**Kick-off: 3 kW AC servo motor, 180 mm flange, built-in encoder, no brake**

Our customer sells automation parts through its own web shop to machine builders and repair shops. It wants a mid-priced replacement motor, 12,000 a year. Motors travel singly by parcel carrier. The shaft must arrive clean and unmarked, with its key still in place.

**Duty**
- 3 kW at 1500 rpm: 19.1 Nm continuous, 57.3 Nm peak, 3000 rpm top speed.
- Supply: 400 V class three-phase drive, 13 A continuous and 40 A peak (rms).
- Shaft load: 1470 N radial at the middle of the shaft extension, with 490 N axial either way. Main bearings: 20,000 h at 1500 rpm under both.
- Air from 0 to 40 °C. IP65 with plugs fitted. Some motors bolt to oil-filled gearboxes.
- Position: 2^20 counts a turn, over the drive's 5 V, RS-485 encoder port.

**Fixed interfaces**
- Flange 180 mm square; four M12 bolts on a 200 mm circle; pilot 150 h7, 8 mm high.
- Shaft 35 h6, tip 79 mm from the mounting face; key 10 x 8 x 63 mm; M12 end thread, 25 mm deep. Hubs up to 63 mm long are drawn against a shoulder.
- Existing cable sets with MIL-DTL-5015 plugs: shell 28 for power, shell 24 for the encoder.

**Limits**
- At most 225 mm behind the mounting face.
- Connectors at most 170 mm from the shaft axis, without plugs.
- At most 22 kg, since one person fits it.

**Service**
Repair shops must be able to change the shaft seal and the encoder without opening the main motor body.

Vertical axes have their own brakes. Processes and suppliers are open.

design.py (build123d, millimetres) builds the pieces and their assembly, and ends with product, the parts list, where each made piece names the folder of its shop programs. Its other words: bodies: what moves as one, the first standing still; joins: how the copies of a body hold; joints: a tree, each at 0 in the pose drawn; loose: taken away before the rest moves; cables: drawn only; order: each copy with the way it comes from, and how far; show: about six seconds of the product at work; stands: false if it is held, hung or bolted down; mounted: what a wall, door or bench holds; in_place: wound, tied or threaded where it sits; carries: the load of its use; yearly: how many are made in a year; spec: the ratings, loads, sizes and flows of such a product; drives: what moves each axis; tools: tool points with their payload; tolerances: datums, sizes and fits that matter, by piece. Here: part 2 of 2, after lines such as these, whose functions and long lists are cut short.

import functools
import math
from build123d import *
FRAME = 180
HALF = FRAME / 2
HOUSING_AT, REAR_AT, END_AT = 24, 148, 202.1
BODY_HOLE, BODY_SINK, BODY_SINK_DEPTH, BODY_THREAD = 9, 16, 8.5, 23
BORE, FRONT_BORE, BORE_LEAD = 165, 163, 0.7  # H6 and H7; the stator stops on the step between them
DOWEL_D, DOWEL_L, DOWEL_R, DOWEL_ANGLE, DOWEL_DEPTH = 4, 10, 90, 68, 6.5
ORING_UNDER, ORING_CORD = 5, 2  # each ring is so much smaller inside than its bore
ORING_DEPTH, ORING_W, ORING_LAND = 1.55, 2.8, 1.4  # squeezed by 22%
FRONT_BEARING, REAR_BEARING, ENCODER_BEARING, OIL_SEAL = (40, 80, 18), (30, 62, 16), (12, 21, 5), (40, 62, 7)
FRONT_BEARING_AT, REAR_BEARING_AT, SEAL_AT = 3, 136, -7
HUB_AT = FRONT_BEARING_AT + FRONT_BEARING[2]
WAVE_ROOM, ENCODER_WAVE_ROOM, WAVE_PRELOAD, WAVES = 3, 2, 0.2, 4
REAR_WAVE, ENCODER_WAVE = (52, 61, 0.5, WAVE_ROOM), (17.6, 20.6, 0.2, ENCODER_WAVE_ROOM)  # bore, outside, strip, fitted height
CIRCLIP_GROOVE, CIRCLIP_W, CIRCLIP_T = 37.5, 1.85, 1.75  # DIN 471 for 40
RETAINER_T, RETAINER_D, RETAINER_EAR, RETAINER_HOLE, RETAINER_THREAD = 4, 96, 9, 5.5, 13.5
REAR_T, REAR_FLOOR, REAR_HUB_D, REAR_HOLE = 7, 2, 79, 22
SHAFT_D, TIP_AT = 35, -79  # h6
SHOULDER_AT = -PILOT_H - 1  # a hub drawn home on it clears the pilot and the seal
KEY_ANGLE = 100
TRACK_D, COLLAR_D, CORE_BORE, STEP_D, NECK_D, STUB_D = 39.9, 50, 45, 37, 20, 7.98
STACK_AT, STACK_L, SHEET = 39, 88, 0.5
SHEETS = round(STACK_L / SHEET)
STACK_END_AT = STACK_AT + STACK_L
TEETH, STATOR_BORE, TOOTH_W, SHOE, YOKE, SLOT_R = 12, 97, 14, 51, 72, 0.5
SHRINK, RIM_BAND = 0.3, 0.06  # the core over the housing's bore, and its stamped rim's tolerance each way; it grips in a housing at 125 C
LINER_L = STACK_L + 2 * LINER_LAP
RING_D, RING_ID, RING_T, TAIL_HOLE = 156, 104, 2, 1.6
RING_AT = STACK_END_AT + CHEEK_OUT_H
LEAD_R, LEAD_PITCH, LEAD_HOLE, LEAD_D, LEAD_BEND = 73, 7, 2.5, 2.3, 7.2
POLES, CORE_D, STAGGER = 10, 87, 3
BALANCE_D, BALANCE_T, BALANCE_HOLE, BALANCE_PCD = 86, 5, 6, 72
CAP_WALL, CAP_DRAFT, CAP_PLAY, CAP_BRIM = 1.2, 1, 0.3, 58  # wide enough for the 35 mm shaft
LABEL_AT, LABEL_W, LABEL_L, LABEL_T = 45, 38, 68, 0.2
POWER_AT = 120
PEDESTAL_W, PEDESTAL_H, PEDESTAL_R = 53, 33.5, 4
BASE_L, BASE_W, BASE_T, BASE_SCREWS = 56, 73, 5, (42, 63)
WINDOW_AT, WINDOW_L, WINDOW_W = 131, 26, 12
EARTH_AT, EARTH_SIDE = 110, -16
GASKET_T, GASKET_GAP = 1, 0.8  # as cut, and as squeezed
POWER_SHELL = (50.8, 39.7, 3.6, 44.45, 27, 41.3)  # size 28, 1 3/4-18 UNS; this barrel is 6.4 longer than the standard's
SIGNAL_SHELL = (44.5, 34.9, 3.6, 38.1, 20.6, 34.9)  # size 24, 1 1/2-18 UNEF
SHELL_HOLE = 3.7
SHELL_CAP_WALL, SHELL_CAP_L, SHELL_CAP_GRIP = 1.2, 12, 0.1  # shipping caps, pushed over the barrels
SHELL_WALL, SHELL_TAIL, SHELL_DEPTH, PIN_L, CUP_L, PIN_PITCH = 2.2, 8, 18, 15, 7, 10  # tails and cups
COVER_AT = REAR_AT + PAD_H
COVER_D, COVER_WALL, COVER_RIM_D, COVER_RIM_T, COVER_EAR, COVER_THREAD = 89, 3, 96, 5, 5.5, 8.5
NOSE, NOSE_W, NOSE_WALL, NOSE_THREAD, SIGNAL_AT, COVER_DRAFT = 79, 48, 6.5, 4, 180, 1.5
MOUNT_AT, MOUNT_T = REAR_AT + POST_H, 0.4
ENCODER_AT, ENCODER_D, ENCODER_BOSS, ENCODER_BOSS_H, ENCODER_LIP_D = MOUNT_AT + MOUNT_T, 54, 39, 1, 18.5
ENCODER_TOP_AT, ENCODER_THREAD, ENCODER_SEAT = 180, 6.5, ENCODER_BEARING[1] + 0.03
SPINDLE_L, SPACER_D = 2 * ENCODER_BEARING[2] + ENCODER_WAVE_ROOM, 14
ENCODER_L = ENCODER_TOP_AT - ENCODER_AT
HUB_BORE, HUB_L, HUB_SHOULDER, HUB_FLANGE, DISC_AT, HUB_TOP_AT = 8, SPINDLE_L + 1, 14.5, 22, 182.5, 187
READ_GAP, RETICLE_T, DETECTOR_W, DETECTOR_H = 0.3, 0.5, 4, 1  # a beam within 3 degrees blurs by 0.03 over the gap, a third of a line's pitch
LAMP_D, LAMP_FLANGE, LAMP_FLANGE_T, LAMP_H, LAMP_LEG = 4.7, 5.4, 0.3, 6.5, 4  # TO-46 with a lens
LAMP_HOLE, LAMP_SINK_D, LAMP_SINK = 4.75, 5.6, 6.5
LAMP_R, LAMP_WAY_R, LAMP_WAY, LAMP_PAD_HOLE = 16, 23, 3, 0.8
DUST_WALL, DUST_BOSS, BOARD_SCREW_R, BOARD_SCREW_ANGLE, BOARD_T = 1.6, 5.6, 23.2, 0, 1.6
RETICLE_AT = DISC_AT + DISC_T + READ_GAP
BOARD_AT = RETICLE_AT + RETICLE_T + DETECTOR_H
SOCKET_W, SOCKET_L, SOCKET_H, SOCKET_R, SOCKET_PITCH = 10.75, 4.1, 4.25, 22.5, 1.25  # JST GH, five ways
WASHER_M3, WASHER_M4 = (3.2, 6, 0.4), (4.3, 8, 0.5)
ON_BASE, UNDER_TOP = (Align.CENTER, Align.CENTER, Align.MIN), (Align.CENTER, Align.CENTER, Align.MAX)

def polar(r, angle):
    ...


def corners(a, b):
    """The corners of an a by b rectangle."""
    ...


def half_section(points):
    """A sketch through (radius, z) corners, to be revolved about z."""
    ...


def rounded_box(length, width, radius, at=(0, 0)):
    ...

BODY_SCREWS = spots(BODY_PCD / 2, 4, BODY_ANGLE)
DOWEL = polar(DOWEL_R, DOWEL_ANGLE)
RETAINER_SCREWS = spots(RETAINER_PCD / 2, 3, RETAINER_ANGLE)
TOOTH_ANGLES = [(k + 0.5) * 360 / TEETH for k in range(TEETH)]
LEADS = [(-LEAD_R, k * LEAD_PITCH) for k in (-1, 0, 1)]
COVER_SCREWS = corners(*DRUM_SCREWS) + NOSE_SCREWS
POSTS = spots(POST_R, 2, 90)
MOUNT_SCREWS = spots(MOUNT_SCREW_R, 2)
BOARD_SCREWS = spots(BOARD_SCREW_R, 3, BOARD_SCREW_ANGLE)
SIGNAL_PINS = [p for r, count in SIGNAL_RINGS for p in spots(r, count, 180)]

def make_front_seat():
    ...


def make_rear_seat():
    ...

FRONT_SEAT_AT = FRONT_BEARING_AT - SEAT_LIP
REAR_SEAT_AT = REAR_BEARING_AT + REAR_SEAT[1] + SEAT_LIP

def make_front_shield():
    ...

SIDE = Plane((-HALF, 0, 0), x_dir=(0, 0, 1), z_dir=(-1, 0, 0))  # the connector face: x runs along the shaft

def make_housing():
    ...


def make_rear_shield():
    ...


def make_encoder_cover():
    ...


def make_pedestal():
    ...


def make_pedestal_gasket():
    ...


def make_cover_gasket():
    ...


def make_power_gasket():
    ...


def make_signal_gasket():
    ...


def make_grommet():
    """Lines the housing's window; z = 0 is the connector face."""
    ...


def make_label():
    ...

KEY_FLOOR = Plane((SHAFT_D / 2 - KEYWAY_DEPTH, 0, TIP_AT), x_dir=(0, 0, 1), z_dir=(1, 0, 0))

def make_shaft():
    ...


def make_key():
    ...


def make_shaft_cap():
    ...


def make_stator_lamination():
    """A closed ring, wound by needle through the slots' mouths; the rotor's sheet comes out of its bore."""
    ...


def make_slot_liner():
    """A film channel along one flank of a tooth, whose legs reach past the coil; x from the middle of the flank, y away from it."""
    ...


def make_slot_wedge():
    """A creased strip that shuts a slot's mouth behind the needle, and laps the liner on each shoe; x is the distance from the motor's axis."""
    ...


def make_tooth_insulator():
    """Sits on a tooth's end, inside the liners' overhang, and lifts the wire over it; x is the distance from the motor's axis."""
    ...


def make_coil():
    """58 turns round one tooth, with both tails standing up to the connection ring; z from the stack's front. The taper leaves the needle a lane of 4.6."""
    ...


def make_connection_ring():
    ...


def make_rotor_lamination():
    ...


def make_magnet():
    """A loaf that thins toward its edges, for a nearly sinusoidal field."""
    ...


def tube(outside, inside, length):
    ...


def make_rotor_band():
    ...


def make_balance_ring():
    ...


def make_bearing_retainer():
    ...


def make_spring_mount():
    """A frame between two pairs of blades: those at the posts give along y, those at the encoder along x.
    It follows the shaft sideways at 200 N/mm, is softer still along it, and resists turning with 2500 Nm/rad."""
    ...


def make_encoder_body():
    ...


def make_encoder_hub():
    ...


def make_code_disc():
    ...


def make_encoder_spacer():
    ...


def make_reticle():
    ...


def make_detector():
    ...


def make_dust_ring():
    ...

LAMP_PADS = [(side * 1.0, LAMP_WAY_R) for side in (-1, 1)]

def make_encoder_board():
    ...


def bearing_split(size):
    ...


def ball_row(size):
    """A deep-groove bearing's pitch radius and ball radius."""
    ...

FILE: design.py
def make_inner_ring(size, balls=False):
    pitch, ball = ball_row(size)
    with BuildPart() as ring:
        add(tube(bearing_split(size), size[0], size[2]))
        chamfer(ring.edges().filter_by(GeomType.CIRCLE).group_by(SortBy.RADIUS)[0], size[2] / 20)
        if balls:
            with Locations((0, 0, size[2] / 2)):
                Torus(pitch, ball + 0.03, mode=Mode.SUBTRACT)
    return ring.part


def make_outer_ring(size, balls=False):
    r, inside, width, c = size[1] / 2, bearing_split(size) / 2 + 0.1, size[2], size[2] / 20
    land, (pitch, ball) = r - 0.16 * (size[1] - size[0]), ball_row(size)
    race = [(inside, width - 2 * c), (land, width - 2 * c), (land, 2 * c), (inside, 2 * c)] if balls else []
    with BuildPart() as ring:
        revolve(half_section([(inside, c), (land, c), (land, 0), (r - c, 0), (r, c), (r, width - c), (r - c, width), (land, width), (land, width - c), (inside, width - c), *race]), Axis.Z)
        if balls:
            with Locations((0, 0, width / 2)):
                Torus(pitch, ball)
    return ring.part


def make_oil_seal():
    """z = 0 is its back, with the dust lip; the sprung lip and the open side face the load's oil."""
    r, lip, width = OIL_SEAL[1] / 2, TRACK_D / 2, OIL_SEAL[2]
    with BuildPart() as seal:
        revolve(half_section([(lip, 0.4), (lip, 0.1), (lip + 2, 0.7), (lip + 2.5, 0), (r - 0.3, 0), (r, 0.3), (r, width - 0.6), (r - 0.4, width), (r - 2, width), (r - 2, 2), (lip + 3, 2),
                              (lip + 3, width - 1), (lip + 1, width - 1), (lip, width - 2), (lip, width - 2.6), (lip + 1, 2)]), Axis.Z)
    return seal.part


def make_circlip():
    r = CIRCLIP_GROOVE / 2
    with BuildPart() as clip:
        with BuildSketch():
            with Locations((-1, 0)):
                Circle(r + 3.4)
            with Locations([(r + 3, side * 4) for side in (-1, 1)]):
                Circle(3)
                Circle(1.25, mode=Mode.SUBTRACT)
            Circle(r, mode=Mode.SUBTRACT)
            with Locations((r, 0)):
                Rectangle(20, 2.4, mode=Mode.SUBTRACT)
        extrude(amount=CIRCLIP_T)
    return clip.part


def make_wave_spring(size):
    bore, outside, strip, room = size
    rise = room + WAVE_PRELOAD - strip
    angles = range(0, 181, 5)
    with BuildPart() as spring:
        for start in (0, 180):
            rims = [Edge.make_spline([(*polar(d / 2, start + a), rise * (1 - math.cos(math.radians(WAVES * a))) / 2) for a in angles],
                                     [(*polar(1, start + 90), 0), (*polar(1, start + 270), 0)]) for d in (bore, outside)]
            add(Solid.extrude(Face.make_surface_from_curves(*rims), (0, 0, strip)))
    return spring.part


def make_o_ring(bore):
    with BuildPart() as ring:
        Torus(bore / 2 - ORING_DEPTH + ORING_CORD / 2, ORING_CORD / 2)
    return ring.part


def make_dowel():
    with BuildPart() as pin:
        Cylinder(DOWEL_D / 2, DOWEL_L, align=ON_BASE)
        chamfer(pin.edges().filter_by(GeomType.CIRCLE), 0.4)
    return pin.part


def make_lock_washer(size):
    bore, outside, thick = size
    with BuildPart() as washer:
        with BuildSketch():
            Circle(outside / 2)
            Circle(bore / 2, mode=Mode.SUBTRACT)
            with PolarLocations(outside / 2, 9):
                Rectangle((outside - bore) / 2, thick, mode=Mode.SUBTRACT)
        extrude(amount=thick)
    return washer.part


def screw(d, length, head, height, key, domed=0):
    """A screw with a hexagon socket; with key = 0, a cross recess. domed: the height of the head's plain rim."""
    crown = [(head / 2, domed), (0.43 * head, 0.6 * height), (0.29 * head, height)] if domed else [(head / 2, 0.9 * height), (head / 2 - 0.1 * height, height)]
    with BuildPart() as part:
        revolve(half_section([(0, -length), (0.39 * d, -length), (d / 2, 0.11 * d - length), (d / 2, 0), (head / 2, 0), *crown, (0, height)]), Axis.Z)
        with BuildSketch(Plane.XY.offset(height)):
            if key:
                RegularPolygon(key / 2, 6, major_radius=False)
            else:
                Rectangle(0.95 * d, 0.22 * d)
                Rectangle(0.22 * d, 0.95 * d)
        extrude(amount=-0.55 * height, mode=Mode.SUBTRACT)
    return part.part


def cap_screw(d, length):
    """ISO 4762."""
    head, key = {3: (5.5, 2.5), 4: (7, 3), 8: (13, 6)}[d]
    return screw(d, length, head, d, key)


def button_screw(d, length):
    """ISO 7380."""
    head, height, key = {3: (5.7, 1.65, 2), 5: (9.5, 2.75, 3)}[d]
    return screw(d, length, head, height, key, 0.15 * height)


def pan_screw(d, length):
    """ISO 7045."""
    head, height = {2.5: (5, 2.1), 3: (5.6, 2.4), 4: (8, 3.1)}[d]
    return screw(d, length, head, height, 0, 0.4 * height)


def shell_floor(shell):
    return shell[2] + shell[4] - SHELL_DEPTH


def make_receptacle_shell(shell):
    side, pitch, thick, thread, barrel, tail = shell
    with BuildPart() as part:
        extrude(rounded_box(side, side, 4), thick)
        Cylinder(thread / 2, thick + barrel, align=ON_BASE)
        chamfer(part.edges().group_by(Axis.Z)[-1], 0.8)
        with Locations((0, 0, -SHELL_TAIL)):
            Cylinder(tail / 2, SHELL_TAIL, align=ON_BASE)
        Hole(tail / 2 - SHELL_WALL)
        with Locations((0, 0, shell_floor(shell))):
            Cylinder(thread / 2 - SHELL_WALL, SHELL_DEPTH, align=ON_BASE, mode=Mode.SUBTRACT)
        with Locations((thread / 2 - SHELL_WALL, 0, shell_floor(shell))):
            Box(2.4, 2, SHELL_DEPTH - 2, align=ON_BASE)  # the plug's key
        with Locations(corners(pitch, pitch)):
            Hole(SHELL_HOLE / 2)
    return part.part


def make_receptacle_insert(shell, contacts):
    with BuildPart() as insert:
        with BuildSketch(Plane.XY.offset(-SHELL_TAIL)):
            Circle(shell[5] / 2 - SHELL_WALL)
            for at, d in contacts:
                with Locations(at):
                    Circle(d / 2, mode=Mode.SUBTRACT)
        extrude(amount=SHELL_TAIL + shell_floor(shell))
    return insert.part


def make_contact(shell, d):
    """A pin with a solder cup at its tail."""
    top = shell_floor(shell) + PIN_L
    with BuildPart() as pin:
        revolve(half_section([(0, -SHELL_TAIL), (0.7 * d - 0.3, -SHELL_TAIL - 1), (0.7 * d - 0.3, -SHELL_TAIL - CUP_L), (0.7 * d, -SHELL_TAIL - CUP_L), (0.7 * d, -SHELL_TAIL),
                              (d / 2, -SHELL_TAIL), (d / 2, top, 0.4 * d), (0, top)]), Axis.Z)
    return pin.part


def make_receptacle_cap(shell):
    """A soft cap for shipping; z = 0 is the barrel's mouth."""
    r = shell[3] / 2 - SHELL_CAP_GRIP
    with BuildPart() as cap:
        revolve(half_section([(0, 0), (r, 0), (r, -SHELL_CAP_L), (r + SHELL_CAP_WALL, -SHELL_CAP_L), (r + SHELL_CAP_WALL, SHELL_CAP_WALL), (0, SHELL_CAP_WALL)]), Axis.Z)
    return cap.part


PHASE_PIN, SPARE_PIN, SIGNAL_PIN = 3.6, 2.4, 1.6  # contact sizes 8, 12 and 16
PHASE_PINS = [(0, k * PIN_PITCH) for k in (-1, 0, 1)]
SPARE_PINS = [(i * PIN_PITCH, k * PIN_PITCH) for i in (-1, 1) for k in (1, 0, -1)]
LUG_T, LUG_L, LUG_BARREL = 0.8, 11, 3.8


def make_earth_lug():
    with BuildPart() as lug:
        with BuildSketch():
            Circle(4)
            with Locations((0, LUG_L / 2 - 1)):
                Rectangle(3, LUG_L - 2)
            Circle(2.15, mode=Mode.SUBTRACT)
        extrude(amount=LUG_T)
        with BuildSketch(Plane.XZ.offset(-LUG_L)):
            with Locations((0, LUG_BARREL / 2 + 0.1)):
                Circle(LUG_BARREL / 2)
                Circle(LEAD_D / 2, mode=Mode.SUBTRACT)
        extrude(amount=5)
    return lug.part


def make_lamp():
    with BuildPart() as lamp:
        revolve(half_section([(0, 0), (LAMP_FLANGE / 2, 0), (LAMP_FLANGE / 2, LAMP_FLANGE_T), (LAMP_D / 2, LAMP_FLANGE_T), (LAMP_D / 2, LAMP_H - 2), (0, LAMP_H - 2)]), Axis.Z)
        with Locations((0, 0, LAMP_H)):
            Sphere(LAMP_D / 2 - 0.2, align=UNDER_TOP)
        with Locations([(side * 1.25, 0) for side in (-1, 1)]):
            Box(0.5, 0.5, LAMP_LEG, align=UNDER_TOP)
    return lamp.part


def make_wire_sleeve():
    return tube(LAMP_WAY + 0.2, LAMP_WAY - 1, ENCODER_L + 1)


def plug_plan(grip=0):
    return rounded_box(SOCKET_W - 3 + grip, SOCKET_L + 2, 0.2, (0, -1.8))


def make_harness_socket():
    with BuildPart() as socket:
        Box(SOCKET_W, SOCKET_L, SOCKET_H, align=ON_BASE)
        extrude(Pos(0, 0, 0.6) * plug_plan(), SOCKET_H - 1.2, mode=Mode.SUBTRACT)
    return socket.part


def make_harness_plug():
    with BuildPart() as plug:
        extrude(Pos(0, 0, 0.6) * plug_plan(0.04), SOCKET_H - 1.2)
    return plug.part


MOTOR = Location((0, 0, HALF), (-90, 0, 0))  # the motor lies on its side, shaft toward -y


def at(z, angle=0, x=0, y=0):
    """A place on the motor: its station, its turn about the axis, and its offset in the turned frame."""
    return MOTOR * Rot(0, 0, angle) * Pos(x, y, z)


def on_rotor(z, angle=0):
    return at(z, KEY_ANGLE + angle)


def on_side(z, height, across=0):
    """A place on the connector side, looking outward; height is from the axis."""
    return MOTOR * SIDE.location * Pos(z, across, height - HALF)


def point(place, x=0, y=0, z=0):
    return [round(v, 3) for v in (place * Pos(x, y, z)).position]


OVER = Rot(180, 0, 0)
PEDESTAL = on_side(POWER_AT, HALF)
POWER = PEDESTAL * Pos(0, 0, PEDESTAL_H)
SIGNAL = on_side(SIGNAL_AT, NOSE + GASKET_GAP)
EARTH = on_side(EARTH_AT, HALF, EARTH_SIDE) * Rot(0, 0, -90)
SQUEEZED = Pos(0, 0, -(GASKET_T + GASKET_GAP) / 2)  # a gasket under a face, pressed evenly into both
RECESSED = Pos(0, 0, GASKET_GAP) * SQUEEZED  # the same, in a recess of that face
SOCKET = at(BOARD_AT + BOARD_T, y=-SOCKET_R)
LAMP_AT = ENCODER_AT + LAMP_SINK - LAMP_FLANGE_T
ORING_MIDDLE = ORING_LAND + ORING_W / 2
ROW = SHEETS // 2

if __name__ == "__main__":
    stator_lamination, rotor_lamination, magnet = make_stator_lamination(), make_rotor_lamination(), make_magnet()
    liner, wedge, insulator, coil, balance_ring = make_slot_liner(), make_slot_wedge(), make_tooth_insulator(), make_coil(), make_balance_ring()
    dowel, washer_m3, washer_m4 = make_dowel(), make_lock_washer(WASHER_M3), make_lock_washer(WASHER_M4)
    small_inner, small_outer = make_inner_ring(ENCODER_BEARING), make_outer_ring(ENCODER_BEARING)
    phase_pin, spare_pin, signal_pin = make_contact(POWER_SHELL, PHASE_PIN), make_contact(POWER_SHELL, SPARE_PIN), make_contact(SIGNAL_SHELL, SIGNAL_PIN)
    m8x35, m8x25, m4x12, m5x16 = cap_screw(8, 35), cap_screw(8, 25), cap_screw(4, 12), button_screw(5, 16)
    m3x10, m3x8, m3x5, m3x6, m25x12 = pan_screw(3, 10), pan_screw(3, 8), cap_screw(3, 5), button_screw(3, 6), pan_screw(2.5, 12)
    small_bearings = [at(ENCODER_TOP_AT - depth) for depth in (SPINDLE_L, ENCODER_BEARING[2])]
    between_bearings = small_bearings[0] * Pos(0, 0, ENCODER_BEARING[2])
    pedestal_seats = [PEDESTAL * Pos(*p, BASE_T) for p in corners(*BASE_SCREWS)]
    cover_seats, earth_seat = [at(COVER_AT + COVER_RIM_T, 0, *p) for p in COVER_SCREWS], EARTH * Pos(0, 0, LUG_T)
    power_seats, signal_seats = ([place * Pos(*p, shell[2]) for p in corners(shell[1], shell[1])] for place, shell in ((POWER, POWER_SHELL), (SIGNAL, SIGNAL_SHELL)))
    on_m3, on_m4 = Pos(0, 0, WASHER_M3[2]), Pos(0, 0, WASHER_M4[2])
    assembly = Compound(children=[
        at(HOUSING_AT) * make_housing(),  # Housing-1
        at(0) * make_front_shield(),  # Front shield-1
        at(FRONT_SEAT_AT) * make_front_seat(),  # Front seat ring-1
        at(REAR_AT) * make_rear_shield(),  # Rear shield-1
        at(REAR_SEAT_AT) * OVER * make_rear_seat(),  # Rear seat ring-1
        *[at(BODY_SINK_DEPTH, 0, *p) * OVER * m8x35 for p in BODY_SCREWS],  # Front screw
        *[at(REAR_AT + REAR_T, 0, *p) * m8x25 for p in BODY_SCREWS],  # Rear screw
        *[at(z, 0, *DOWEL) * dowel for z in (HOUSING_AT + DOWEL_DEPTH - DOWEL_L, REAR_AT - DOWEL_DEPTH)],  # Dowel
        at(HOUSING_AT + ORING_MIDDLE) * make_o_ring(FRONT_BORE),  # Front O-ring-1
        at(REAR_AT - ORING_MIDDLE) * make_o_ring(BORE),  # Rear O-ring-1
        on_side(LABEL_AT + LABEL_W / 2, HALF) * make_label(),  # Label-1
        *[at(STACK_AT + k * SHEET) * stator_lamination for k in range(SHEETS)],  # Stator lamination
        *[at(STACK_AT + STACK_L / 2, a, (SHOE + YOKE) / 2) * side * Pos(0, TOOTH_W / 2) * liner for a in TOOTH_ANGLES for side in (Rot(), OVER)],  # Slot liner
        *[at(z, a) * side * insulator for z, side in ((STACK_AT, OVER), (STACK_END_AT, Rot())) for a in TOOTH_ANGLES],  # Tooth insulator
        *[at(STACK_AT, a) * coil for a in TOOTH_ANGLES],  # Coil
        *[at(STACK_AT + STACK_L / 2, k * 360 / TEETH) * wedge for k in range(TEETH)],  # Slot wedge
        at(RING_AT) * make_connection_ring(),  # Connection ring-1
        on_side(WINDOW_AT, HALF) * make_grommet(),  # Grommet-1
        on_rotor(0) * make_shaft(),  # Shaft-1
        on_rotor(0) * KEY_FLOOR.location * make_key(),  # Key-1
        on_rotor(TIP_AT) * make_shaft_cap(),  # Shaft cap-1
        *[on_rotor(STACK_AT + k * SHEET, STAGGER * (k // ROW)) * rotor_lamination for k in range(SHEETS)],  # Rotor lamination
        *[on_rotor(STACK_AT + row * STACK_L / 2, STAGGER * row + k * 360 / POLES) * magnet for row in (0, 1) for k in range(POLES)],  # Magnet
        on_rotor(STACK_AT) * make_rotor_band(),  # Rotor band-1
        *[on_rotor(z) * balance_ring for z in (STACK_AT - BALANCE_T, STACK_END_AT)],  # Balance ring
        at(FRONT_BEARING_AT) * make_inner_ring(FRONT_BEARING, balls=True),  # Front bearing inner ring-1
        at(FRONT_BEARING_AT) * make_outer_ring(FRONT_BEARING, balls=True),  # Front bearing outer ring-1
        at(REAR_BEARING_AT) * make_inner_ring(REAR_BEARING, balls=True),  # Rear bearing inner ring-1
        at(REAR_BEARING_AT) * make_outer_ring(REAR_BEARING, balls=True),  # Rear bearing outer ring-1
        on_rotor(FRONT_BEARING_AT - CIRCLIP_T) * make_circlip(),  # Circlip-1
        at(HUB_AT) * make_bearing_retainer(),  # Bearing retainer-1
        *[at(HUB_AT + RETAINER_T, 0, *p) * m5x16 for p in RETAINER_SCREWS],  # Retainer screw
        at(REAR_BEARING_AT + REAR_BEARING[2] - WAVE_PRELOAD / 2) * make_wave_spring(REAR_WAVE),  # Wave spring-1
        at(SEAL_AT + OIL_SEAL[2]) * OVER * make_oil_seal(),  # Oil seal-1
        PEDESTAL * RECESSED * make_pedestal_gasket(),  # Pedestal gasket-1
        PEDESTAL * make_pedestal(),  # Pedestal-1
        *[seat * on_m4 * m4x12 for seat in pedestal_seats],  # Pedestal screw
        EARTH * make_earth_lug(),  # Earth terminal-1
        earth_seat * on_m4 * pan_screw(4, 8),  # Earth screw-1
        POWER * SQUEEZED * make_power_gasket(),  # Power gasket-1
        POWER * make_receptacle_shell(POWER_SHELL),  # Power receptacle shell-1
        POWER * make_receptacle_insert(POWER_SHELL, [(p, PHASE_PIN) for p in PHASE_PINS] + [(p, SPARE_PIN) for p in SPARE_PINS]),  # Power receptacle insert-1
        *[POWER * Pos(*p) * phase_pin for p in PHASE_PINS],  # Phase contact
        *[POWER * Pos(*p) * spare_pin for p in SPARE_PINS],  # Auxiliary contact
        *[seat * on_m3 * m3x10 for seat in power_seats],  # Power receptacle screw
        at(MOUNT_AT) * make_spring_mount(),  # Spring mount-1
        *[at(ENCODER_AT, 0, *p) * m3x5 for p in POSTS],  # Mount screw
        *[at(MOUNT_AT, 0, *p) * OVER * m3x6 for p in MOUNT_SCREWS],  # Encoder body screw
        at(ENCODER_AT) * make_encoder_body(),  # Encoder body-1
        *[place * small_inner for place in small_bearings],  # Encoder bearing inner ring
        *[place * small_outer for place in small_bearings],  # Encoder bearing outer ring
        between_bearings * make_encoder_spacer(),  # Encoder spacer-1
        between_bearings * Pos(0, 0, -WAVE_PRELOAD / 2) * make_wave_spring(ENCODER_WAVE),  # Encoder wave spring-1
        on_rotor(ENCODER_TOP_AT) * make_encoder_hub(),  # Encoder hub-1
        on_rotor(DISC_AT) * make_code_disc(),  # Code disc-1
        on_rotor(HUB_TOP_AT) * cap_screw(4, 20),  # Hub screw-1
        at(LAMP_AT, y=LAMP_R) * make_lamp(),  # Encoder lamp-1
        at(ENCODER_AT, y=LAMP_WAY_R) * make_wire_sleeve(),  # Wire sleeve-1
        at(ENCODER_TOP_AT) * make_dust_ring(),  # Dust ring-1
        at(BOARD_AT) * make_encoder_board(),  # Encoder board-1
        at(BOARD_AT - DETECTOR_H, y=LAMP_R) * make_detector(),  # Detector-1
        at(RETICLE_AT, y=LAMP_R) * make_reticle(),  # Reticle-1
        *[at(BOARD_AT + BOARD_T, 0, *p) * m25x12 for p in BOARD_SCREWS],  # Board screw
        SOCKET * make_harness_socket(),  # Harness socket-1
        SOCKET * make_harness_plug(),  # Harness plug-1
        at(COVER_AT) * RECESSED * make_cover_gasket(),  # Cover gasket-1
        at(COVER_AT) * make_encoder_cover(),  # Encoder cover-1
        *[seat * on_m4 * m4x12 for seat in cover_seats],  # Cover screw
        SIGNAL * SQUEEZED * make_signal_gasket(),  # Signal gasket-1
        SIGNAL * make_receptacle_shell(SIGNAL_SHELL),  # Signal receptacle shell-1
        SIGNAL * make_receptacle_insert(SIGNAL_SHELL, [(p, SIGNAL_PIN) for p in SIGNAL_PINS]),  # Signal receptacle insert-1
        *[SIGNAL * Pos(*p) * signal_pin for p in SIGNAL_PINS],  # Signal contact
        *[seat * on_m3 * m3x8 for seat in signal_seats],  # Signal receptacle screw
        *[seat * washer_m3 for seat in power_seats + signal_seats],  # Small lock washer
        *[seat * washer_m4 for seat in [*pedestal_seats, *cover_seats, earth_seat]],  # Lock washer
        POWER * Pos(0, 0, POWER_SHELL[2] + POWER_SHELL[4]) * make_receptacle_cap(POWER_SHELL),  # Power cap-1
        SIGNAL * Pos(0, 0, SIGNAL_SHELL[2] + SIGNAL_SHELL[4]) * make_receptacle_cap(SIGNAL_SHELL),  # Signal cap-1
    ])


def copies(name, count=1, first=1):
    return [f"{name}-{k}" for k in range(first, first + count)]


def made(folder, material, finish, **more):
    return {"folder": folder, "material": material, "finish": finish, **more}


def bought(name, material, finish, grams, **more):
    return {"bought": name, "material": material, "finish": finish, "grams": grams, **more}


def fastener(name, finish="blackened steel"):
    return {"bought": name, "finish": finish}


def lead(d, colour, *stops):
    """A wire through stops (place, point, direction), each given in the frame of its place."""
    return {"d": d, "finish": f"{colour} plastic",
            "through": [["frame", point(place, *p), [round(b - a, 3) for a, b in zip(point(place), point(place, *way))]] for place, p, way in stops]}


def phase_lead(k, colour):
    """From the connection ring through the grommet, and once round the pedestal's room: enough slack to lift the receptacle and solder it."""
    (x, y), r, level = LEADS[k], LEAD_BEND, LOOP_LEVELS[k]
    rear, front, side = RING_AT - r - POWER_AT, -LOOP_FRONT, LEAD_PITCH + r
    loop = [((rear, y, level - r), (0, 0, 1)), *[((rear, v, level), (0, 1, 0)) for v in sorted({y + r, side})],
            ((rear - r, side + r, level), (-1, 0, 0)), ((front + r, side + r, level), (-1, 0, 0)),
            *[((front, v, level), (0, -1, 0)) for v in sorted({y + r, side}, reverse=True)], ((front + r, y, level), (1, 0, 0))]
    return lead(LEAD_D, colour, (at(RING_AT + RING_T), (x, y, 0), (0, 0, -1)), (at(RING_AT), (x, y, 0), (0, 0, -1)), (at(RING_AT - r), (x - r, y, 0), (-1, 0, 0)),
                *[(PEDESTAL, *stop) for stop in loop], (POWER, (*PHASE_PINS[k], CUP), (0, 0, 1)))


def earth_lead():
    """Round the other side of the room, and over the phases."""
    r, low, high = LEAD_BEND + 0.5, LOOP_LEVELS[0] / 2, LOOP_LEVELS[0] + 3
    loop = [((LOOP_FRONT - r, EARTH_SIDE, low), (1, 0, 0)), ((LOOP_FRONT, EARTH_SIDE + r, low), (0, 1, 0)), ((LOOP_FRONT, -EARTH_SIDE - r, high), (0, 1, 0)),
            ((LOOP_FRONT - r, -EARTH_SIDE, high), (-1, 0, 0)), ((0, -EARTH_SIDE, high), (-1, 0, 0))]
    return lead(LEAD_D, "#9acd32", (EARTH, (0, LUG_L - 1, LUG_BARREL / 2 + 0.1), (0, 1, 0)), *[(PEDESTAL, *stop) for stop in loop],
                (POWER, (*SPARE_PINS[0], CUP), (0, 0, 1)))

def signal_lead(k, colour, pin):
    """The long way round the board, so that the cover can be laid aside and the plug pulled."""
    r, level = HARNESS_R - k * SOCKET_PITCH, at(BOARD_AT + BOARD_T + SOCKET_H / 2)
    return lead(0.9, colour, (SOCKET, ((k - 2) * SOCKET_PITCH, -4.6, SOCKET_H / 2), (0, -1, 0)),
                *[(level, (*polar(r, a), 0), (*polar(1, a + 90), 0)) for a in range(-75, 151, 45)], (SIGNAL, (*pin, CUP), (0, 0, 1)))


def put(names, way, travel):
    return {"put": [names] if isinstance(names, str) else names, "from": way, "travel": travel}


def chain(names, how):
    return [[a, b, how] for a, b in zip(names, names[1:])]


FRONT, REAR, OUTWARD, UP = [0, -1, 0], [0, 1, 0], [-1, 0, 0], [0, 0, 1]
KEY_WAY = [b - a for a, b in zip(point(on_rotor(0)), point(on_rotor(0), 1))]
STATOR, ROTOR = copies("Stator lamination", SHEETS), copies("Rotor lamination", SHEETS)
MAGNETS, COILS = copies("Magnet", 2 * POLES), copies("Coil", TEETH)
LINERS, WEDGES, INSULATORS = copies("Slot liner", 2 * TEETH), copies("Slot wedge", TEETH), copies("Tooth insulator", 2 * TEETH)
POWER_CONTACTS = copies("Phase contact", len(PHASE_PINS)) + copies("Auxiliary contact", len(SPARE_PINS))
SIGNAL_CONTACTS = copies("Signal contact", len(SIGNAL_PINS))
POWER_RECEPTACLE = ["Power receptacle shell-1", "Power receptacle insert-1", *POWER_CONTACTS]
SIGNAL_RECEPTACLE = ["Signal receptacle shell-1", "Signal receptacle insert-1", *SIGNAL_CONTACTS]
POWER_NAME = "sealed box receptacle MIL-DTL-5015, shell 28, long barrel, 9 contacts, 500 V, 46 A phases, conductive black plating"
SIGNAL_NAME = "sealed box receptacle MS3102E24-5P, 16 contacts, 13 A"
CUP = -SHELL_TAIL - CUP_L + 1
LOOP_LEVELS, LOOP_FRONT, HARNESS_R = (8.4, 5.7, 3), 20.2, 38
SIGNAL_WIRES = [("red", 13), ("black", 14), ("blue", 12), ("white", 15), ("green", 11)]  # colour, and place in SIGNAL_PINS

product = {
    "name": "AC servo motor, 3 kW, 180 mm flange",
    "yearly": 12000,
    "pieces": {
        "Housing": made("housing", "aluminium 6063-T6", "black paint", inside="aluminium"),
        "Front shield": made("front_shield", "aluminium A356", "aluminium", inside="black paint"),
        "Rear shield": made("rear_shield", "aluminium A380", "black paint"),
        "Front seat ring": made("front_seat_ring", "mild steel S235", "steel"),
        "Rear seat ring": made("rear_seat_ring", "mild steel S235", "steel"),
        "Pedestal": made("pedestal", "aluminium A380", "black paint"),
        "Encoder cover": made("encoder_cover", "aluminium A380", "black paint"),
        "Label": made("label", "PET", "#d0d0cc plastic"),
        # Both laminations come from one strip, bought with an insulating bonding varnish within its 0.5
        "Stator lamination": made("stator_lamination", "electrical steel M400-50A", "steel"),
        "Rotor lamination": made("rotor_lamination", "electrical steel M400-50A", "steel"),
        "Slot liner": made("slot_liner", "PET", "#efe8d0 plastic"),
        "Slot wedge": made("slot_wedge", "PET", "#efe8d0 plastic"),
        "Tooth insulator": made("tooth_insulator", "PBT-GF30 V0", "#e4d8b4 plastic"),
        "Connection ring": made("connection_ring", "FR4", "green"),
        "Shaft": made("shaft", "steel C45", "steel"),
        "Shaft cap": made("shaft_cap", "LDPE", "#1a5a8c plastic", flexible=True),
        "Balance ring": made("balance_ring", "aluminium 6061-T6", "aluminium"),
        "Bearing retainer": made("bearing_retainer", "steel DC01", "zinc steel"),
        "Pedestal gasket": made("pedestal_gasket", "rubber NBR", "black rubber"),
        "Power gasket": made("power_gasket", "rubber NBR", "black rubber"),
        "Cover gasket": made("cover_gasket", "rubber NBR", "black rubber"),
        "Signal gasket": made("signal_gasket", "rubber NBR", "black rubber"),
        "Grommet": made("grommet", "rubber NBR", "black rubber"),
        "Spring mount": made("spring_mount", "stainless spring steel 301", "stainless steel"),
        "Encoder body": made("encoder_body", "aluminium 6061-T6", "aluminium"),
        "Encoder hub": made("encoder_hub", "brass C360", "brass"),
        "Dust ring": made("dust_ring", "PBT-GF30 V0", "black plastic"),
        "Encoder board": made("encoder_board", "FR4", "green"),
        "Coil": bought("enamelled copper winding wire 1.25 mm, class F, 58 turns", "copper", "copper", 154),
        "Magnet": bought("NdFeB arc magnet N42UH, 25.6 x 44 x 4, nickel plated", "steel", "nickel", 27),
        "Rotor band": bought("aramid banding tape 0.2 mm, two layers in epoxy", "fabric", "#d8c878 plastic", 14),
        "Front bearing inner ring": bought("ball bearing 6208-2RS, 40 x 80 x 18", "bearing steel 100Cr6", "steel", 120),
        "Front bearing outer ring": bought("ball bearing 6208-2RS, 40 x 80 x 18", "bearing steel 100Cr6", "steel", 250),
        "Rear bearing inner ring": bought("ball bearing 6206-2RS, 30 x 62 x 16", "bearing steel 100Cr6", "steel", 65),
        "Rear bearing outer ring": bought("ball bearing 6206-2RS, 30 x 62 x 16", "bearing steel 100Cr6", "steel", 135),
        "Encoder bearing inner ring": {"bought": "BEARING 6801"},
        "Encoder bearing outer ring": {"bought": "BEARING 6801"},
        "Circlip": bought("circlip DIN 471 40 x 1.75", "spring steel", "blackened steel", 6, flexible=True),
        "Wave spring": bought("wave spring washer 52 x 61 x 0.5 for bearing 6206, free height 4.5", "spring steel", "blackened steel", 3, flexible=True),
        "Encoder wave spring": bought("wave spring washer 17.6 x 20.6 x 0.2 for bearing 6801, free height 2.5", "spring steel", "blackened steel", 0.15, flexible=True),
        "Encoder spacer": bought("ground inner ring spacer 12 x 14 x 2", "steel C45", "steel", 0.6),
        "Oil seal": bought("radial shaft seal DIN 3760 AS 40 x 62 x 7 NBR, with stainless garter spring and dust lip, greased between the lips", "rubber NBR", "black rubber", 18),
        "Front O-ring": {"bought": f"ORING {FRONT_BORE - ORING_UNDER}x{ORING_CORD}", "material": "rubber NBR"},
        "Rear O-ring": {"bought": f"ORING {BORE - ORING_UNDER}x{ORING_CORD}", "material": "rubber NBR"},
        "Key": bought("parallel key DIN 6885 AB 10 x 8 x 63", "steel C45", "steel", 39),
        # 1024 lines, each divided by 1024 from its sine and cosine, give the 20 bits
        "Code disc": bought("glass encoder code disc 38 x 12.2 x 1, 1024 lines, index and commutation tracks", "glass", "clear", 2.5),
        "Reticle": bought("chrome on glass reticle 4 x 4 x 0.5, four gratings a quarter pitch apart, index and commutation windows", "glass", "clear", 0.02),
        "Detector": bought("encoder photodiode array with amplifiers, differential sine and cosine, clear QFN-16 4 x 4, 3.3 V", "PC", "clear", 0.04),
        "Encoder lamp": bought("collimated point-source LED for encoders, red, 20 mA, TO-46 with lens, 4 mm beam within 3 degrees", "steel", "nickel", 0.3),
        "Wire sleeve": bought("silicone sleeve 3.2 x 2", "silicone", "white rubber", 0.1),
        "Harness socket": bought("socket JST SM05B-GHS-TB, keyed, 5 ways", "PA6", "#efe8d8 plastic", 0.2),
        "Harness plug": bought("plug JST GHR-05V-S, keyed, 5 ways", "PA6", "white plastic", 0.2),
        "Earth terminal": bought("ring terminal M4 for 2.5 mm2", "copper", "tin", 0.6),
        "Power receptacle shell": bought(POWER_NAME, "aluminium", "black paint", 42),
        "Power receptacle insert": bought(POWER_NAME, "rubber CR", "black rubber", 24),
        "Phase contact": bought(POWER_NAME, "brass", "silver", 3.2),
        "Auxiliary contact": bought(POWER_NAME, "brass", "silver", 1.5),
        "Signal receptacle shell": bought(SIGNAL_NAME, "aluminium", "black paint", 27),
        "Signal receptacle insert": bought(SIGNAL_NAME, "rubber CR", "black rubber", 13),
        "Signal contact": bought(SIGNAL_NAME, "brass", "silver", 0.6),
        "Power cap": bought("push-on protective cap for a 1 3/4 inch thread", "LDPE", "#1a5a8c plastic", 3.8, flexible=True),
        "Signal cap": bought("push-on protective cap for a 1 1/2 inch thread", "LDPE", "#1a5a8c plastic", 3, flexible=True),
        # Power shell, pedestal, housing, shields and cover are earthed through their bare joint faces.
        # The black screws and washers are zinc-nickel plated; screws without a lock washer take thread locker
        "Lock washer": bought("serrated lock washer DIN 6798 A 4.3, black zinc-nickel", "spring steel", "blackened steel", 0.1),
        "Small lock washer": bought("serrated lock washer DIN 6798 A 3.2, black zinc-nickel", "spring steel", "blackened steel", 0.05),
        "Dowel": fastener("ISO2338 4x10", "steel"),
        "Front screw": fastener("ISO4762 M8x35"),
        "Rear screw": fastener("ISO4762 M8x25"),
        "Retainer screw": fastener("ISO7380 M5x16"),
        "Pedestal screw": fastener("ISO4762 M4x12"),
        "Cover screw": fastener("ISO4762 M4x12"),
        "Earth screw": fastener("ISO7045 M4x8", "zinc steel"),
        "Power receptacle screw": fastener("ISO7045 M3x10"),
        "Signal receptacle screw": fastener("ISO7045 M3x8"),
        "Mount screw": fastener("ISO4762 M3x5", "stainless steel"),
        "Encoder body screw": fastener("ISO7380 M3x6", "stainless steel"),
        "Hub screw": fastener("ISO4762 M4x20"),
        "Board screw": fastener("ISO7045 M2.5x12", "zinc steel"),
    },
    "bodies": {
        "frame": ["Housing-1"],
        "rotor": ["Shaft-1", "Key-1", *ROTOR, *MAGNETS, "Rotor band-1", *copies("Balance ring", 2), "Circlip-1", "Front bearing inner ring-1",
                  "Rear bearing inner ring-1", *copies("Encoder bearing inner ring", 2), "Encoder spacer-1", "Encoder hub-1", "Code disc-1", "Hub screw-1"],
        "cap": ["Shaft cap-1"],
    },
    "joins": [
        # The rings are cast in rough, and bored in one chucking with the spigots
        ["Front shield-1", "Front seat ring-1", "overmould"], ["Rear shield-1", "Rear seat ring-1", "overmould"],
        *[[dowel, "Housing-1", "press"] for dowel in copies("Dowel", 2)],
        ["Label-1", "Housing-1", "glue"], ["Oil seal-1", "Front shield-1", "press"],
        # Both cores are clamped to length and baked at 180 C, which bonds their sheets by the strip's varnish
        *chain(STATOR, "glue"), *chain(ROTOR, "glue"),
        # The housing, at 180 C, is shrunk over the stator
        *[[sheet, "Housing-1", "press"] for sheet in STATOR],
        ["Grommet-1", "Housing-1", "press"],
        *[[sheet, "Shaft-1", "press"] for sheet in ROTOR],
        *[[coil, INSULATORS[k + end], "tie"] for k, coil in enumerate(COILS) for end in (0, TEETH)],
        *[[liner, COILS[k // 2], "glue"] for k, liner in enumerate(LINERS)],
        *[[wedge, LINERS[2 * k + 1], "glue"] for k, wedge in enumerate(WEDGES)],
        *[[coil, "Connection ring-1", "solder"] for coil in COILS],
        *[[magnet, ROTOR[k // POLES * ROW + ROW // 2], "glue"] for k, magnet in enumerate(MAGNETS)],
        *[["Rotor band-1", magnet, "glue"] for magnet in MAGNETS],
        *[[name, "Shaft-1", "press"] for name in ("Key-1", *copies("Balance ring", 2), "Front bearing inner ring-1", "Rear bearing inner ring-1")],
        *[[ring, "Encoder hub-1", "press"] for ring in copies("Encoder bearing inner ring", 2)],
        # The wave spring presses the outer rings apart with 19 N, and the glue cures under that preload
        *[[ring, "Encoder body-1", "glue"] for ring in copies("Encoder bearing outer ring", 2)],
        ["Code disc-1", "Encoder hub-1", "glue"], ["Encoder lamp-1", "Encoder body-1", "glue"], ["Wire sleeve-1", "Encoder body-1", "press"],
        ["Harness socket-1", "Encoder board-1", "solder"], ["Detector-1", "Encoder board-1", "solder"], ["Reticle-1", "Detector-1", "glue"],
        ["Harness plug-1", "Harness socket-1", "press"],  # it latches
        ["Power cap-1", "Power receptacle shell-1", "press"], ["Signal cap-1", "Signal receptacle shell-1", "press"],  # they pull off by hand
    ],
    "joints": [
        {"name": "shaft", "type": "hinge", "on": "frame", "moves": "rotor", "at": point(at(HUB_AT)), "axis": FRONT},
        {"name": "cap", "type": "slide", "on": "rotor", "moves": "cap", "at": point(at(TIP_AT)), "axis": FRONT, "range": [0, 110], "loose": True},
    ],
    # 116 turns a phase on ten poles give about 1.7 Nm/A when warm: 19.1 Nm at 11.5 A, 57.3 Nm at 34.6 A; 3000 rpm at most.
    "drives": [{"joint": "shaft", "by": ["Coil-1", "Magnet-1"], "rated": 19.1, "peak": 57.3, "speed": 18000, "brake": False}],
    "tools": [{"on": "Shaft-1", "at": point(at((TIP_AT + SHOULDER_AT) / 2)), "payload_kg": 150}],
    # Rails, both from the drive's cabinet, which also holds the fuses, the overload guard and the stop circuit:
    #   400 V three-phase, 11.5 A rated and 34.6 A peak: three size 8 contacts, red, white and black 2.5 mm2 ETFE, connection ring, coils
    #   earth: a size 12 contact, green-yellow 2.5 mm2, its own screw on a bare patch of the housing
    #   5 V, 0.15 A at most: signal receptacle, red and black, keyed plug, encoder board, and from there the lamp; the detector's 3.3 V supply is still to be designed
    #   position data to the drive's encoder input: blue and white (RS-485); green is the shield
    "cables": [
        *[phase_lead(k, colour) for k, colour in enumerate(("red", "white", "black"))],
        earth_lead(),
        *[signal_lead(k, colour, SIGNAL_PINS[pin]) for k, (colour, pin) in enumerate(SIGNAL_WIRES)],
        *[lead(0.7, colour, (at(LAMP_AT - LAMP_LEG + 0.3), (1.25 * x, LAMP_R, 0), (0, 0, -1)),
               (at(MOUNT_AT - 0.5), (1.25 * x, LAMP_R, 0), (0, 0, -1)), (at(MOUNT_AT - 4), (0.9 * x, (LAMP_R + LAMP_WAY_R) / 2, 0), (0, 1, 0)),
               (at(MOUNT_AT - 0.5), (0.5 * x, LAMP_WAY_R, 0), (0, 0, 1)), (at(ENCODER_TOP_AT + 1), (0.5 * x, LAMP_WAY_R, 0), (0, 0, 1)), (at(BOARD_AT), (x, y, 0), (0, 0, 1)))
          for colour, (x, y) in zip(("red", "black"), LAMP_PADS)],
    ],
    "order": [
        {"group": "stator", "steps": [
            {"put": STATOR[:1]}, *[put(sheet, REAR, 5) for sheet in STATOR[1:]],
            put(LINERS, REAR, LINER_L + 5), put(INSULATORS[:TEETH], FRONT, 10), put(INSULATORS[TEETH:], REAR, 10),
            {"put": COILS, "in_place": "wound"}, put(WEDGES, REAR, LINER_L + 15), put("Connection ring-1", REAR, 10)]},
        # Each shield is cast round its ring
        {"group": "front shield", "steps": [{"put": ["Front seat ring-1"]}, put("Front shield-1", FRONT, 35),
                                            put(["Front bearing inner ring-1", "Front bearing outer ring-1"], REAR, 30), put("Bearing retainer-1", REAR, 15),
                                            put(copies("Retainer screw", 3), REAR, 20), put("Front O-ring-1", REAR, 15)]},
        {"group": "rear shield", "steps": [{"put": ["Rear seat ring-1"]}, put("Rear shield-1", REAR, 25), put("Rear O-ring-1", FRONT, 15), put("Wave spring-1", FRONT, 25)]},
        {"group": "rotor", "steps": [
            {"put": ["Shaft-1"]}, put("Balance ring-1", REAR, 150), *[put(sheet, REAR, 145) for sheet in ROTOR], put("Balance ring-2", REAR, 55),
            put(MAGNETS[:POLES], FRONT, 125), put(MAGNETS[POLES:], REAR, 100), {"put": ["Rotor band-1"], "in_place": "wound"},
            put(["Rear bearing inner ring-1", "Rear bearing outer ring-1"], REAR, 45),
            # A sleeve through the seal's bore presses on the front bearing's inner ring, and the circlip follows the same way
            put("@front shield", FRONT, 115), put("Circlip-1", FRONT, 90)]},
        {"group": "encoder spindle", "steps": [
            {"put": ["Encoder hub-1"]}, put(["Encoder bearing inner ring-2", "Encoder bearing outer ring-2"], FRONT, 15), put("Encoder spacer-1", FRONT, 15),
            put("Encoder wave spring-1", FRONT, 15), put(["Encoder bearing inner ring-1", "Encoder bearing outer ring-1"], FRONT, 15)]},
        {"group": "board", "steps": [{"put": ["Encoder board-1"]}, put("Harness socket-1", REAR, 5), put("Detector-1", FRONT, 5), put("Reticle-1", FRONT, 5)]},
        # The disc is turned on the finished spindle under a microscope, and centred within 0.002 before its glue is cured by UV light.
        # The board is shifted in its screws' play until the signals are round; what error is left is mapped against a master, and stored
        {"group": "encoder", "steps": [
            {"put": ["Encoder body-1"]}, put("Wire sleeve-1", FRONT, 15), put("@encoder spindle", REAR, 15), put("Code disc-1", REAR, 8),
            put("Encoder lamp-1", FRONT, 15), put("Spring mount-1", FRONT, 5),
            put(copies("Encoder body screw", 2), FRONT, 10), put("Dust ring-1", REAR, 10), put("@board", REAR, 8), put(copies("Board screw", 3), REAR, 20)]},
        {"group": "cover", "steps": [{"put": ["Encoder cover-1"]}, put("Signal gasket-1", OUTWARD, 5), put(SIGNAL_RECEPTACLE, OUTWARD, 20),
                                     put(copies("Small lock washer", 4, 5), OUTWARD, 25), put(copies("Signal receptacle screw", 4), OUTWARD, 15)]},
        {"put": ["Housing-1"]}, put("Dowel-1", FRONT, 10), put("Dowel-2", REAR, 10),
        # A mandrel keyed in a slot's mouth clocks the stator to the housing's dowel; 2 degrees are near enough, and the leads lie folded back past the ring's rim.
        # They are drawn out through the window once the housing has cooled and has its grommet
        put("@stator", REAR, 125), put("Grommet-1", OUTWARD, 10),
        put("@rotor", FRONT, 160), put(copies("Front screw", 4), FRONT, 45),
        put("@rear shield", REAR, 45), put(copies("Rear screw", 4), REAR, 30), put("Oil seal-1", FRONT, 85),
        put("Earth terminal-1", OUTWARD, 5), put("Lock washer-11", OUTWARD, 5), put("Earth screw-1", OUTWARD, 12), put("Pedestal gasket-1", OUTWARD, 8), put("Pedestal-1", OUTWARD, 10),
        put(copies("Lock washer", 4), OUTWARD, 30), put(copies("Pedestal screw", 4), OUTWARD, 45), put("Power gasket-1", OUTWARD, 5), put(POWER_RECEPTACLE, OUTWARD, 20),
        put(copies("Small lock washer", 4), OUTWARD, 30), put(copies("Power receptacle screw", 4), OUTWARD, 15),
        # The shaft's stub centres the encoder, and the mount's screws are tightened after the hub's, with the blades unstrained.
        # The encoder's angle to the magnets is measured after this, and kept in its memory
        put("@encoder", REAR, 25), put("Hub screw-1", REAR, 25), put(copies("Mount screw", 2), REAR, 30), put("Harness plug-1", UP, 8),
        put("Cover gasket-1", REAR, 35), put("@cover", REAR, 35), put(copies("Lock washer", len(COVER_SCREWS), 5), REAR, 45), put(copies("Cover screw", len(COVER_SCREWS)), REAR, 45),
        put("Key-1", KEY_WAY, 10), put("Label-1", OUTWARD, 5), put("Shaft cap-1", FRONT, 80), put(["Power cap-1", "Signal cap-1"], OUTWARD, 20),
    ],
    "show": [{"move": {"cap": 110}, "seconds": 1}, {"move": {"shaft": -90}, "seconds": 0.6}, {"move": {"shaft": -180}, "seconds": 0.6},
             {"move": {"shaft": 90}, "seconds": 0.8}, {"move": {"shaft": -1080}, "seconds": 2.5, "steady": True}, {"move": {"cap": 0}, "seconds": 0.8}],
    # The shrink fit alone holds the stator against the torque
    "tolerances": {"Housing": {"features": [{"at": [0, 0, STACK_AT + STACK_L / 2 - HOUSING_AT], "d": BORE, "size": "H6"}]},
                   "Stator lamination": {"features": [{"at": [0, 0, SHEET / 2], "d": BORE + SHRINK, "size": [-RIM_BAND, RIM_BAND]}]}},
    "carries": [{"on": ["Shaft-1"], "newtons": 1470}],
    "stands": False,
    "mounted": ["Front shield-1"],
    "spec": {"grams": 19600, "size": [None, END_AT - TIP_AT + CAP_WALL, FRAME], "volts": 400, "watts": 3000, "ip": 65,
             "mates": [["Front shield-1", "PCD 200"], ["Shaft-1", "M12"]],
             "loads": [{"on": "Shaft-1", "newtons": 490, "way": REAR, "at": point(at(TIP_AT))}, {"joint": "shaft", "newton_metres": 57.3}]},
}
